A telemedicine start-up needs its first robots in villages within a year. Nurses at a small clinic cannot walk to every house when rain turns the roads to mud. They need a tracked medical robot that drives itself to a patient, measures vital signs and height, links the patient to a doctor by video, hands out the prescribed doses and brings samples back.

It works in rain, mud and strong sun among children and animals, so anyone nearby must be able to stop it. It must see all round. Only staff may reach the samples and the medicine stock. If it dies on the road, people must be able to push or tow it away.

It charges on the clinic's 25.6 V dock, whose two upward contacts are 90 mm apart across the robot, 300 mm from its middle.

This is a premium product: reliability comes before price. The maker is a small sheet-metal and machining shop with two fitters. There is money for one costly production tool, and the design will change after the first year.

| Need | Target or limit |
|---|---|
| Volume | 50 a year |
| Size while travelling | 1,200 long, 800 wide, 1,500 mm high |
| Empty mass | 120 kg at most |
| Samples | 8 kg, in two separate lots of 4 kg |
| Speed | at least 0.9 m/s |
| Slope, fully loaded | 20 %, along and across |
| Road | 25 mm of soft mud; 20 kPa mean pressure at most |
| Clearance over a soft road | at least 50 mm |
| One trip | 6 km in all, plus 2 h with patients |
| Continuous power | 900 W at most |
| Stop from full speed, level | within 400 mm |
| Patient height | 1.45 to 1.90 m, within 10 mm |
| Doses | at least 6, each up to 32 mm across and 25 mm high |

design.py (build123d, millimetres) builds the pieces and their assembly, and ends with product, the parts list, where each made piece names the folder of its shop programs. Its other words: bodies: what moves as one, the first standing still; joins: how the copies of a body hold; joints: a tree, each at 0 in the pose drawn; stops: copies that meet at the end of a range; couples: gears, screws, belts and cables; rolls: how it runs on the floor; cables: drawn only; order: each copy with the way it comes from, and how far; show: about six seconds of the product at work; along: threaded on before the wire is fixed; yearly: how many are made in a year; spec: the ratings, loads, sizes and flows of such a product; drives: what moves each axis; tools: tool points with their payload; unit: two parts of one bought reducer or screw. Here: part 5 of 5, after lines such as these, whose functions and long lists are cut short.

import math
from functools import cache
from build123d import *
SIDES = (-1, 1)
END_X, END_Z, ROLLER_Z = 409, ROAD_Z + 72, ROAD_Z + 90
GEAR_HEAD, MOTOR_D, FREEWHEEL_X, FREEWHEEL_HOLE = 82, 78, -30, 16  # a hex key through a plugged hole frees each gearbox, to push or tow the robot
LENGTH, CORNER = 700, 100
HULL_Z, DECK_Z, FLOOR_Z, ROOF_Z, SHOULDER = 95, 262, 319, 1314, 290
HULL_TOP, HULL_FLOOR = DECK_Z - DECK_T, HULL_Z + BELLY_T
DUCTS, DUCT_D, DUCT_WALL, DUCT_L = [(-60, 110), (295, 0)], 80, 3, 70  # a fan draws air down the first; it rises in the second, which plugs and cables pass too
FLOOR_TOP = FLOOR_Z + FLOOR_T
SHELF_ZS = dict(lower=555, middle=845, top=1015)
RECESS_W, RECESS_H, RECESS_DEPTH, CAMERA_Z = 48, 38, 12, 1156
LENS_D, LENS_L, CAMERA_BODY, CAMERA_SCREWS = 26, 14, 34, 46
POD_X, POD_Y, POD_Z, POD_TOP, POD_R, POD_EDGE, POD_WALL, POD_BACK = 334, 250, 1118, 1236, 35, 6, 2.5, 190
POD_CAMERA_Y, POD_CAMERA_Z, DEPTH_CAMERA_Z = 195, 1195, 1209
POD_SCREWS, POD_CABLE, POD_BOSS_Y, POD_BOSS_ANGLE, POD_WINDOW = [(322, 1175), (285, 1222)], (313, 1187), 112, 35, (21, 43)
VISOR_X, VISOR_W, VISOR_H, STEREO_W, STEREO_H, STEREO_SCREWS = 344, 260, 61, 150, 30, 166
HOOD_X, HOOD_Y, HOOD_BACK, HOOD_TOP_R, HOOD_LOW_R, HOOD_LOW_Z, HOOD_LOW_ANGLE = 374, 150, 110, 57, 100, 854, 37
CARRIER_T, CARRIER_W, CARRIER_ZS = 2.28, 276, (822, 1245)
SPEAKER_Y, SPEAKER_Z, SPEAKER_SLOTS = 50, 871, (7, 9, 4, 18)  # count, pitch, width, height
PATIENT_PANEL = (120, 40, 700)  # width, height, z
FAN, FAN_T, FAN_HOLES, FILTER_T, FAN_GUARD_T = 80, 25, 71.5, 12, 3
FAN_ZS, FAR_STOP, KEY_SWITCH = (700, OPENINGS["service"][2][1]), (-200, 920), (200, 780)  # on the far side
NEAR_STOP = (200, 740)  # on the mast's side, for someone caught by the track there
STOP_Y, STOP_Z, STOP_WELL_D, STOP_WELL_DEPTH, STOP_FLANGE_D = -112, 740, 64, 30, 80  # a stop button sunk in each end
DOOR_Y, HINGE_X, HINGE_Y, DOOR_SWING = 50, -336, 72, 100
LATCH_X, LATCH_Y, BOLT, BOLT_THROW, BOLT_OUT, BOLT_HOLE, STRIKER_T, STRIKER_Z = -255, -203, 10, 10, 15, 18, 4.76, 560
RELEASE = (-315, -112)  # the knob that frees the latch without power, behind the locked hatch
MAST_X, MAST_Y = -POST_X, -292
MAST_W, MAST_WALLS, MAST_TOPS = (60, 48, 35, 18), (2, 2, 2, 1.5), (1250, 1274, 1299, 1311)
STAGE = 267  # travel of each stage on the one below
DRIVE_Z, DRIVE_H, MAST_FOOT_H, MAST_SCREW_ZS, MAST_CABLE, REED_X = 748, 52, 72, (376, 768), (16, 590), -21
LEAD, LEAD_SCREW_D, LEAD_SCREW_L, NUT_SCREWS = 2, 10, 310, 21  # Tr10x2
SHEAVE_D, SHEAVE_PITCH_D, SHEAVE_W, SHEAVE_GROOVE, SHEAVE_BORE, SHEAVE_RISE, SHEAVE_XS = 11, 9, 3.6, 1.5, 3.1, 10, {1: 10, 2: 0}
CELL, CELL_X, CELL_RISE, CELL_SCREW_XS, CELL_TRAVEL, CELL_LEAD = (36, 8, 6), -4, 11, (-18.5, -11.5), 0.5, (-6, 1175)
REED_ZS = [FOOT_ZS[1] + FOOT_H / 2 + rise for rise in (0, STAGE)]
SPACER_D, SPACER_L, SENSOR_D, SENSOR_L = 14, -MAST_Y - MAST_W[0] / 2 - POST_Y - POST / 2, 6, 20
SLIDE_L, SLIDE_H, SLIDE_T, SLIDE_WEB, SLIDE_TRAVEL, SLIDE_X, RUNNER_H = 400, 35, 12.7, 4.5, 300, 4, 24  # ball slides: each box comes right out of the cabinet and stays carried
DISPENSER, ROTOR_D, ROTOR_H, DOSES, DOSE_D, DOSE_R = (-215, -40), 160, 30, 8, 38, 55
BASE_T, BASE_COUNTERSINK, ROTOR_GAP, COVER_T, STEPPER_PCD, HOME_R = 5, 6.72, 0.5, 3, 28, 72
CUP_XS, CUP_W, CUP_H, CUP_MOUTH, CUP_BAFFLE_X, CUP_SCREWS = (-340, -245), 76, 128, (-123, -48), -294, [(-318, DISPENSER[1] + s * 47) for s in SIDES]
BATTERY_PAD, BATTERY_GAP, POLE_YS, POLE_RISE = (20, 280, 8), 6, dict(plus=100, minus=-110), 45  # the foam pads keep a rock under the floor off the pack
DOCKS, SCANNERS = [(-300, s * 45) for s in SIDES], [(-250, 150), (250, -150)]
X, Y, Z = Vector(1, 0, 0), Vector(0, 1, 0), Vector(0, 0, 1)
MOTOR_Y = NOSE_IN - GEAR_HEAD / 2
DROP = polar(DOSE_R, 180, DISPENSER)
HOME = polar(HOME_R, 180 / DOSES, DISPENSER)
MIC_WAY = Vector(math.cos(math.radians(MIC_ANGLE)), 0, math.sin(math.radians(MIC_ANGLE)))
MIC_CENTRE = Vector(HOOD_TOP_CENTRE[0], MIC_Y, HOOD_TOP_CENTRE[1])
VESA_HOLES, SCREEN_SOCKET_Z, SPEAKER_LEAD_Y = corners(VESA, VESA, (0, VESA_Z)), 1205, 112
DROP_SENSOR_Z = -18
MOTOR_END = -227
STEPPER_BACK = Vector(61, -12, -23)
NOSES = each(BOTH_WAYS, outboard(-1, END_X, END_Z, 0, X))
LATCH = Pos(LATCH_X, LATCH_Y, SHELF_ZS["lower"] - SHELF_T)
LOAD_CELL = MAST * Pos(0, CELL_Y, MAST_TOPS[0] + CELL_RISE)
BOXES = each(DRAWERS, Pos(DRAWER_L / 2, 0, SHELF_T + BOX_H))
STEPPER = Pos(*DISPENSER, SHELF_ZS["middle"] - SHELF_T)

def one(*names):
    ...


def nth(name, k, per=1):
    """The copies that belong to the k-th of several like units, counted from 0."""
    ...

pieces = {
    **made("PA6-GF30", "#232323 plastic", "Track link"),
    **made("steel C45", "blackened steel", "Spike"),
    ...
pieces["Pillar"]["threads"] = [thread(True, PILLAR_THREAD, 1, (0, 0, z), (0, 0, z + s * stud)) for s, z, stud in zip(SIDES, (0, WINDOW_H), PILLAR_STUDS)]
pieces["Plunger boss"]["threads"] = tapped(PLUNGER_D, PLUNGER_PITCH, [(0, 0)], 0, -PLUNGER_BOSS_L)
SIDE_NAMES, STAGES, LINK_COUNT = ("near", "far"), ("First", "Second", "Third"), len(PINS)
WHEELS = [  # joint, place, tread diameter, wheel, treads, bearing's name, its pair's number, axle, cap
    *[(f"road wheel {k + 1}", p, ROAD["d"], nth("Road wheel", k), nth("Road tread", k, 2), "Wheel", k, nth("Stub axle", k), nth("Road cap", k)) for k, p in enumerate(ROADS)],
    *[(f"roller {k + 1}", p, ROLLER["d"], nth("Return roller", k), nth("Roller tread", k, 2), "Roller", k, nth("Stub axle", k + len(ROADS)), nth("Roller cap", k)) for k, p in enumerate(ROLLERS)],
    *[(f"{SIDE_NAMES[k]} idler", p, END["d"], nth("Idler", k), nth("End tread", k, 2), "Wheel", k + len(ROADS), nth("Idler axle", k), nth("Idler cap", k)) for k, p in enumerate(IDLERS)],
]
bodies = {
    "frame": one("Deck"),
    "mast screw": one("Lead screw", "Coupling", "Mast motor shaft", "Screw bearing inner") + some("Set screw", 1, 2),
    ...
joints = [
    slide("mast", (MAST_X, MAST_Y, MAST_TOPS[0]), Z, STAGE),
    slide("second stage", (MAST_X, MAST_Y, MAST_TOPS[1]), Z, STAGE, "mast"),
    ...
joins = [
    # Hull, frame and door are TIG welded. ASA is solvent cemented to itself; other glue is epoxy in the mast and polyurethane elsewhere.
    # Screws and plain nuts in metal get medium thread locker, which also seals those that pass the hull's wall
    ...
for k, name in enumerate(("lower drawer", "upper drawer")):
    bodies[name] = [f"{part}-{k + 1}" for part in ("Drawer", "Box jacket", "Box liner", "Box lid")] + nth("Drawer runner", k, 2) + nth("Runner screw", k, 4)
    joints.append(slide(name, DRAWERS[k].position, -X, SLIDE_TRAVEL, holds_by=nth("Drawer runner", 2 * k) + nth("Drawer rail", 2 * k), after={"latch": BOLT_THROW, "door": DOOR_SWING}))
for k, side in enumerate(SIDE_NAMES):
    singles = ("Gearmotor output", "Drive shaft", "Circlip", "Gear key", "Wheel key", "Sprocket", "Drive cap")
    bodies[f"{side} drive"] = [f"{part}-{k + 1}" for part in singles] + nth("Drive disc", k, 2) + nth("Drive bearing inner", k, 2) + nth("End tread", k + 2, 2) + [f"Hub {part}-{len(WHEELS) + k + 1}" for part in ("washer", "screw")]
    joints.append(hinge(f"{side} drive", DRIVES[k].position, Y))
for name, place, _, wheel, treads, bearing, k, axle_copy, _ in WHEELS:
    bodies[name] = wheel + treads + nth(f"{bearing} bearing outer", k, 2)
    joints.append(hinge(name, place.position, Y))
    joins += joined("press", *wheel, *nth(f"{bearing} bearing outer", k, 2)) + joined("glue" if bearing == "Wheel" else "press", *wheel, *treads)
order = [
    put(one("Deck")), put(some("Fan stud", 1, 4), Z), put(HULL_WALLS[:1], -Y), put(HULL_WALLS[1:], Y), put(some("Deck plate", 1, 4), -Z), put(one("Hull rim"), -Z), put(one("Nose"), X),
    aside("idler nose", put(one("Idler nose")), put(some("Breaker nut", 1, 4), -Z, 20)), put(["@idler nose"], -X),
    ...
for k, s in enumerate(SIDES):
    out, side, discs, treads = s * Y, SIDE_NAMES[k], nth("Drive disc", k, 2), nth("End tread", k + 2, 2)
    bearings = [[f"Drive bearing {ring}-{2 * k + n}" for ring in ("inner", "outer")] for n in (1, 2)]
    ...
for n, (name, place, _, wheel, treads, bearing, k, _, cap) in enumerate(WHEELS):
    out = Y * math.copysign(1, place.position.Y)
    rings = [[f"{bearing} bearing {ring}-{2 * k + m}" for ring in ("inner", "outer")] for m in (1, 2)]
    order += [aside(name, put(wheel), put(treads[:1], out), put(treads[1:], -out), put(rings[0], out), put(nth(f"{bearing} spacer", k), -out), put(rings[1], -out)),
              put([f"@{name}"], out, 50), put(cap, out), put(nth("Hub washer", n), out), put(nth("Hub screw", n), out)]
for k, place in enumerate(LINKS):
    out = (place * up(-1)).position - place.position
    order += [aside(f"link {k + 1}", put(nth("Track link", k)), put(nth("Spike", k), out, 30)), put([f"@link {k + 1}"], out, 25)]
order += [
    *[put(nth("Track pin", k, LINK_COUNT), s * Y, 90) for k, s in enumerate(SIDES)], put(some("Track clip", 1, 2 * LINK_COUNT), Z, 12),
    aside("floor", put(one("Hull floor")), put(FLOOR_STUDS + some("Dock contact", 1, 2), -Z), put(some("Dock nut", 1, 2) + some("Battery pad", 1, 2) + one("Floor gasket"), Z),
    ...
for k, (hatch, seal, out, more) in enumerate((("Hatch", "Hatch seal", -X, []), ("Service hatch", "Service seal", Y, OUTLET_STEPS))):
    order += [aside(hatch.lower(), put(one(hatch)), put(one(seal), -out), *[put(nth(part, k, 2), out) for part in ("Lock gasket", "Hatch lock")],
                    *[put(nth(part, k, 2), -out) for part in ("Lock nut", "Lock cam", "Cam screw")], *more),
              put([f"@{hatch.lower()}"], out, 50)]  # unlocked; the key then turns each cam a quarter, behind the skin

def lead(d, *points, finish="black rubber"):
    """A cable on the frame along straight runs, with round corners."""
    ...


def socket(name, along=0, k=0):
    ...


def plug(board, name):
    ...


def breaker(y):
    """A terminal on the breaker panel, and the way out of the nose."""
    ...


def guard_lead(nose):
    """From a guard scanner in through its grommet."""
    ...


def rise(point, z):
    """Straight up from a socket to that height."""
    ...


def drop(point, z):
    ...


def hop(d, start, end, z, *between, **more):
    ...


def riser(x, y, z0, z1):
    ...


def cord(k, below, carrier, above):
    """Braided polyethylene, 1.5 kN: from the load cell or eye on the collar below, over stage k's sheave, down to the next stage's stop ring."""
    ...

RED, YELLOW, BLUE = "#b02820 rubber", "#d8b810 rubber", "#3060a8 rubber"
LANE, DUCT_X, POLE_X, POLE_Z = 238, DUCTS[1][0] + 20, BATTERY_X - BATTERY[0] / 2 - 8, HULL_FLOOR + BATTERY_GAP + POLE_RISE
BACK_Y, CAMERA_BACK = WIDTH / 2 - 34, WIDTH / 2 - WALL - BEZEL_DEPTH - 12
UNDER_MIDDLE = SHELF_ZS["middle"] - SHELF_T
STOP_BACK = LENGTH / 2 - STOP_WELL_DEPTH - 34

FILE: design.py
# Rails. Power leads are single cores, red for plus and black for minus: 8 mm is 16 mm2 (100 A), 5 mm is 6 mm2 (40 A), 3 mm is 1.5 mm2 (15 A). Every minus ends on the minus bar.
#   25.6 V, 80 A: battery > main breaker > isolator. Dock or charging socket > 25 A breaker > the isolator's charge relay, which keeps the contacts dead until docked
#   25.6 V key, 0.3 A: main breaker > 2 A breaker > key switch > isolator's coil
#   25.6 V drive, 2 x 15 A, 2 x 45 A for seconds: isolator > contactor > both motor drivers > motors; each driver reads its encoder and freewheel switch and releases its brake
#   25.6 V, 3.5 A: isolator > 10 A breaker > power board (7 A fuse) > safety relay and guard scanners, hull fan (0.5 A fuse); up the riser > cabinet board > computer (1.8 A with its USB loads), 5 V converter, latch and fans (1.5 A fuse)
#   25.6 V motion, 2 A: power board > safety relay's second contact > riser > cabinet board's bridge (mast motor) and stepper driver (dispenser)
#   12 V A, 1.1 of 3 A: power board > motion controller; riser > cabinet board > screen
#   12 V B, 1.3 of 3 A: riser > cabinet board > medical interface > vital signs module
#   5 V, 1 A: cabinet board > its controller, the mast encoder and load cell, three reed switches, drop sensor and the latch's closure switch
#   5 V USB, 21 W: computer > scanners, cameras, radio, receiver and amplifier (speakers, microphone)
# Each lead that leaves the hull's floor has a plug and a 500 mm loop, so that the floor can be drawn out, and the others are tied to the frame: drawn straight
# Stop circuit: four stop buttons > safety relay > contactor coil, motion rail and each motor driver's two-channel stop input; the key's spring-return contact > the relay's reset input.
# Without 24 V on its stop input a driver cuts its torque and its brake output, so the brake closes even while the coasting motor keeps the driver alive.
# Each guard scanner watches both track lanes to 500 mm beyond the spikes (the robot stops in 300), and trips the safety relay. The motion controller's two direction lines
# mute the scanner at the end that the robot leaves, so it can always back away.
cables = [
    cord(1, "frame", "mast", "second stage"), cord(2, "mast", "second stage", "third stage"),
    lead(8, (POLE_X, POLE_YS["plus"], POLE_Z), (-275, POLE_YS["plus"], POLE_Z), *breaker(80)[::-1], finish=RED),
    lead(8, *breaker(55), *drop(socket("Isolator", -19), 205), finish=RED),
    hop(8, socket("Isolator", 0), socket("Contactor", 0), 218, finish=RED),
    *[hop(8, socket("Contactor", 15 * s), socket("Motor driver", -42, k), 210, finish=RED) for k, s in enumerate(SIDES)],
    lead(8, (POLE_X, POLE_YS["minus"], POLE_Z), (-225, POLE_YS["minus"], POLE_Z), socket("Minus bar", 10)),
    *[hop(8, socket("Minus bar", 32 - 6 * s), socket("Motor driver", -31, k), 198) for k, s in enumerate(SIDES)],
    *[hop(8, socket("Motor driver", 40, k), Vector(300, s * MOTOR_Y, END_Z + MOTOR_D / 2), 252) for k, s in enumerate(SIDES)],
    *[hop(4, socket("Motor driver", 20, k), Vector(225, s * MOTOR_Y, END_Z + MOTOR_D / 2 - 3), 240) for k, s in enumerate(SIDES)],
    *[hop(4, socket("Motor driver", 0, k), Vector(END_X + MOTOR_END + 10, s * MOTOR_Y, END_Z + 24), 232, finish=BLUE) for k, s in enumerate(SIDES)],
    *[hop(4, socket("Motion controller", -38 + 8 * k), socket("Motor driver", -20, k), 190, (155, s * 25), finish=BLUE) for k, s in enumerate(SIDES)],
    lead(3, *breaker(30), *drop(socket("Isolator", -9), 225), finish=RED), lead(3, *breaker(-65), *drop(plug("power", "battery") - 2 * Y, 185), finish=RED),
    hop(3, socket("Minus bar", -2), plug("power", "battery") + 2 * Y, 178),
    lead(3, *breaker(15), *drop(socket("Isolator", -13), 232), finish=RED), hop(3, socket("Isolator", 20), socket("Minus bar", -10), 190),
    lead(5, *breaker(-45), *drop(Vector(*DOCKS[0], HULL_Z + 24), 170)[1:], finish=RED), lead(5, *breaker(-20), *drop(socket("Isolator", 9), 215), finish=RED),
    hop(5, Vector(*DOCKS[1], HULL_Z + 24), socket("Minus bar", -26), 178), lead(5, *breaker(-82), *drop(socket("Minus bar", -38), 186)),
    hop(4, plug("power", "controller"), socket("Motion controller", -18), 200, (140, -203), (140, -40)),
    hop(4, plug("power", "relay"), socket("Safety relay", -30), 238, (-275, -205), (-275, 110)),
    lead(2.5, *[(x, DUCTS[0][1], HULL_TOP - 12) for x in (DUCTS[0][0] - FAN / 2 - 1, -130)], *drop(plug("power", "fan"), 240)),
    hop(4, socket("Safety relay", 15), socket("Contactor", -8), 200, finish=YELLOW),
    *[hop(4, socket("Safety relay", -6 - 5 * k), socket("Motor driver", 10, k), 223, (-150, s * 230), (155, s * 230), finish=YELLOW) for k, s in enumerate(SIDES)],  # the drivers' stop inputs
    hop(4, socket("Motion controller", 0), socket("Safety relay", 23), 204, (150, 40), (-120, 40), finish=YELLOW),
    lead(4, *guard_lead(NOSES[0]), (330, 20, 170), (290, 30, 216), (-120, 30, 216), *drop(socket("Safety relay", 32), 216), finish=YELLOW),
    lead(4, *guard_lead(NOSES[1]), (-335, 0, 160), (-312, 115, 215), *drop(socket("Safety relay", -18), 215), finish=YELLOW),
    # Up through the front duct
    lead(6, *rise(plug("power", "riser"), 230), *riser(DUCT_X, -18, 230, 915), *drop(plug("cabinet", "supply"), 915), finish=RED),
    lead(4, *rise(socket("Motion controller", 30), 230), *riser(DUCT_X, 6, 230, 1095), *drop(socket("Computer", 56), 1105), finish=BLUE),
    lead(4, *rise(socket("Isolator", 15), 250), *riser(DUCT_X, 18, 238, 400), *riser(KEY_SWITCH[0], 195, 400, KEY_SWITCH[1]), (KEY_SWITCH[0], BACK_Y, KEY_SWITCH[1])),
    lead(4, *rise(socket("Safety relay", 8), 230), (-150, 40, 230), *riser(DUCT_X - 12, 27, 238, 385), *riser(KEY_SWITCH[0] - 6, 195, 385, KEY_SWITCH[1]), (KEY_SWITCH[0] - 6, BACK_Y, KEY_SWITCH[1]), finish=YELLOW),
    lead(4, *rise(socket("Safety relay", 0), 244), (-150, 20, 244), *riser(DUCT_X, -6, 240, 600), *riser(250, STOP_Y - 4, 680, STOP_Z), (STOP_BACK, STOP_Y - 4, STOP_Z), finish=YELLOW),
    lead(4, (STOP_BACK, STOP_Y + 4, STOP_Z), *[(NEAR_STOP[0] + 4, y, NEAR_STOP[1]) for y in (STOP_Y + 4, -BACK_Y)], finish=YELLOW),
    lead(4, (NEAR_STOP[0] - 4, -BACK_Y, NEAR_STOP[1]), *riser(NEAR_STOP[0] - 4, -140, NEAR_STOP[1], 960), (200, 190, 960), *[(FAR_STOP[0] + 4, y, FAR_STOP[1]) for y in (190, BACK_Y)], finish=YELLOW),
    lead(4, *[(FAR_STOP[0] - 4, y, FAR_STOP[1]) for y in (BACK_Y, 190)], *riser(-228, LANE, 875, STOP_Z), *[(x, -STOP_Y, STOP_Z) for x in (-240, -STOP_BACK)], finish=YELLOW),
    # Cabinet board
    lead(4, (MAST_X + 8, MAST_Y, DRIVE_Z - 117), *[(MAST_X + MAST_CABLE[0], y, MAST_CABLE[1]) for y in (MAST_Y, -LANE)], (MAST_X + MAST_CABLE[0], -LANE, 885), *drop(plug("cabinet", "mast"), 885)),
    lead(2.5, *[(MAST_X + REED_X, y, REED_ZS[0]) for y in (MAST_Y + 28 + SENSOR_L, -229)], (MAST_X + REED_X, -229, 865), (-120, -170, 878), *drop(plug("cabinet", "low"), 878)),
    lead(2.5, *[(MAST_X + REED_X, y, REED_ZS[1]) for y in (MAST_Y + 28 + SENSOR_L, -229)], (MAST_X + REED_X, -229, 910), (-120, -170, 895), *drop(plug("cabinet", "high"), 895)),
    lead(3, *rise(LATCH.position - Z * 50, 480), *riser(-190, -LANE, 480, 902), (-150, -170, 902), *drop(plug("cabinet", "latch"), 902)),
    lead(3, *[LATCH.position + Vector(x, 0, -40) for x in (13, 45)], *riser(-170, -LANE, 513, 785), *drop(Vector(*RELEASE, SHELF_ZS["middle"] - 14), 785), finish=RED),  # the latch's Bowden cable
    lead(1.8, *[(MAST_X + CELL_LEAD[0], MAST_Y + MAST_W[0] / 2 + 1, z) for z in (LOAD_CELL.position.Z, CELL_LEAD[1])], (MAST_X + CELL_LEAD[0], -190, CELL_LEAD[1]), *riser(85, -40, 1150, 930), *drop(plug("cabinet", "cell"), 900)),
    lead(4, *[STEPPER.position + STEPPER_BACK + x * X for x in (0, 60)], *riser(92, -LANE, 790, 890), *drop(plug("cabinet", "stepper"), 890)),
    lead(2.5, *rise(Vector(*HOME, SHELF_ZS["middle"] + BASE_T - SENSOR_L), 805), *riser(-90, LANE, 805, 880), *drop(plug("cabinet", "home"), 880)),
    lead(2.5, *[(DROP[0], y, UNDER_MIDDLE + DROP_SENSOR_Z) for y in (DISPENSER[1] - CUP_W / 2 + 2 - SENSOR_L, -125)], (-150, -125, 788), *riser(-75, LANE, 788, 888), *drop(plug("cabinet", "drop"), 888)),
    lead(2.5, (FAN / 2 + 1, LANE, FAN_ZS[0]), *riser(70, LANE, FAN_ZS[0], 880), *drop(plug("cabinet", "inlet"), 880)),
    lead(2.5, *[(x, LANE, FAN_ZS[1]) for x in (FAN / 2 + 1, 70)], *riser(85, 150, FAN_ZS[1], 890), *drop(plug("cabinet", "outlet"), 890)),
    lead(3, *rise(plug("cabinet", "serial"), 940), *riser(85, 65, 940, 1100), *drop(socket("Computer", -20), 1100), finish=BLUE),
    lead(5, *rise(plug("cabinet", "computer"), 950), *riser(85, 80, 950, 1112), *drop(socket("Computer", -28), 1112), finish=RED),
    lead(4, *rise(plug("cabinet", "screen"), 930), *riser(85, 100, 930, 1135), (220, 40, SCREEN_SOCKET_Z), (LENGTH / 2 + CARRIER_T, 40, SCREEN_SOCKET_Z), finish=RED),
    lead(4, *rise(plug("cabinet", "medical"), 915), *riser(70, -LANE, 915, 640), *drop(socket("Medical interface", 8), 640), finish=RED),
    # Computer
    *[lead(3, *rise(Vector(x, y, FLOOR_TOP + 16), 450), *riser(x, math.copysign(LANE, y), 450, 1092), *drop(socket("Computer", math.copysign(50, x)), 1098), finish=BLUE) for x, y in SCANNERS],
    *[lead(3, (0, s * CAMERA_BACK, CAMERA_Z), (0, s * 140, CAMERA_Z), *drop(socket("Computer", 6 + 3 * s), CAMERA_Z), finish=BLUE) for s in SIDES],
    *[lead(3, *[(end * POD_CABLE[0], s * y, POD_CABLE[1]) for y in (POD_CAMERA_Y - CAMERA_BODY / 2, 70)], (end * 220, s * 70, POD_CABLE[1]), *drop(socket("Computer", end * 38 + 2 * s), POD_CABLE[1]), finish=BLUE) for end in SIDES for s in SIDES],
    lead(3, (LENS_L + 12 - POD_X, 0, 1200), (-220, 0, 1200), *drop(socket("Computer", -12), 1200), finish=BLUE),
    lead(4, (LENS_L + 14 - VISOR_X, 0, CAMERA_Z), (-220, 0, CAMERA_Z), *drop(socket("Computer", -56), CAMERA_Z), finish=BLUE),
    lead(6, (LENGTH / 2 + CARRIER_T, 0, SCREEN_SOCKET_Z), (220, 0, SCREEN_SOCKET_Z), *drop(socket("Computer", 28), SCREEN_SOCKET_Z)),
    hop(3, socket("Computer", -4), socket("Radio"), 1115), hop(3, socket("Computer", 15), socket("Satellite antenna"), 1120), hop(3, socket("Computer", 20), socket("Amplifier", -22), 1125),
    *[lead(2.5, *rise(socket("Amplifier", 8 * s), SCREEN_SOCKET_Z), *[(x, s * y, SCREEN_SOCKET_Z) for x, y in ((240, 85), (328, 85), (328, SPEAKER_LEAD_Y), (362, SPEAKER_LEAD_Y))],
           *[(362, s * y, SPEAKER_Z) for y in (SPEAKER_LEAD_Y, SPEAKER_Y + 35)]) for s in SIDES],
    lead(2.5, *[MIC_CENTRE + MIC_WAY * r for r in (HOOD_TOP_R - 11, 15)], (305, -92, 1212), (240, -92, 1200), *drop(socket("Amplifier", 22), 1195)),
    lead(4, *rise(socket("Computer", 44), 1090), *riser(100, -LANE, 1090, 650), *drop(socket("Medical interface", 25), 650), finish=BLUE),
    hop(4, socket("Medical interface", -25), socket("Vital signs module", -40), 650),
    lead(7, *rise(socket("Vital signs module", 40), PATIENT_PANEL[2]), (250, 0, PATIENT_PANEL[2]), (LENGTH / 2 - 20, 0, PATIENT_PANEL[2]), finish="white rubber"),
]


def driving(distance):
    return {"roll": distance, **{name: round(math.degrees(2 * distance / d)) for name, _, d, *_ in WHEELS}}


def lifting(travel):
    return {"mast": travel, **{f"{name} sheave": -round(math.degrees(2 * travel / SHEAVE_PITCH_D)) for name in ("first", "second")}}

product = {
    "name": "Tracked rural medical robot",
    "yearly": 50,
    "pieces": pieces,
    "bodies": bodies,
    "joins": joins,
    "joints": joints,
    "stops": [
        *[{"joint": joint, "at": at, "between": one(*pair)} for joint, stage, below, collar in zip(("mast", "second stage", "third stage"), STAGES, ("Mast drive block", "First slide", "Second slide"), ("Column", *STAGES))
          for at, pair in ((0, (f"{stage} slide", below)), (STAGE, (f"{stage} stop", f"{collar} collar")))],
        *[{"joint": "head bar", "at": at, "between": one("Head bar", "Mast tip")} for at in (0, 90)],
        {"joint": "door", "at": 0, "between": one("Door", "Door seal")},
        {"joint": "door", "at": DOOR_SWING, "between": one("Hinge arm", "Door stop")},
        {"joint": "latch", "at": BOLT_THROW, "between": one("Latch bolt", "Latch")},
        *[{"joint": "flap", "at": at, "between": one("Flap", "Flap frame")} for at in (0, 90)],
        *[{"joint": f"{level} drawer", "at": at, "between": nth("Drawer runner", 2 * k) + nth("Drawer rail", 2 * k)} for k, level in enumerate(("lower", "upper")) for at in (0, SLIDE_TRAVEL)],
    ],
    "couples": [
        {"follows": "mast screw", "drive": "mast", "ratio": 360 / LEAD, "between": one("Lead screw", "Lead nut"), "unit": True},
        {"follows": "second stage", "drive": "mast", "ratio": 1, "cable": True},
        {"follows": "third stage", "drive": "second stage", "ratio": 1, "cable": True},
    ],
    "drives": [
        *[{"joint": f"{side} drive", "by": nth("Gearmotor", k) + nth("Gearmotor output", k), "rated": 20, "peak": 50, "speed": 720, "brake": True} for k, side in enumerate(SIDE_NAMES)],
        {"joint": "mast", "by": one("Mast motor", "Mast motor shaft"), "rated": 300, "peak": 450, "speed": 13.3},
        {"joint": "dispenser", "by": one("Stepper", "Stepper shaft"), "rated": 1, "peak": 1.5, "speed": 60},
        {"joint": "latch", "by": one("Latch", "Latch bolt"), "rated": 15, "peak": 25, "speed": 100},
    ],
    "tools": [{"on": f"Drawer-{k + 1}", "at": list(box.position), "payload_kg": 4} for k, box in enumerate(BOXES)],
    "rolls": {"along": [1, 0, 0], "wheels": [["near drive", "End tread-5"], ["far drive", "End tread-7"]]},
    "cables": cables,
    "order": order,
    "show": [
        {"move": driving(700), "seconds": 2},
        {"move": {"head bar": 90, **lifting(STAGE)}, "seconds": 1.5},
        {"move": {**lifting(140), "dispenser": 360 / DOSES, "flap": 70}, "seconds": 0.8},
        {"move": {"flap": 0, "latch": BOLT_THROW}, "seconds": 0.3},
        {"move": {"door": DOOR_SWING}, "seconds": 1},
        {"move": {"upper drawer": SLIDE_TRAVEL, "lower drawer": 150}, "seconds": 0.8},
    ],
    "spec": {"grams": 93000, "size": [1055, 724, 1331], "volts": 25.6, "watts": 900},
}
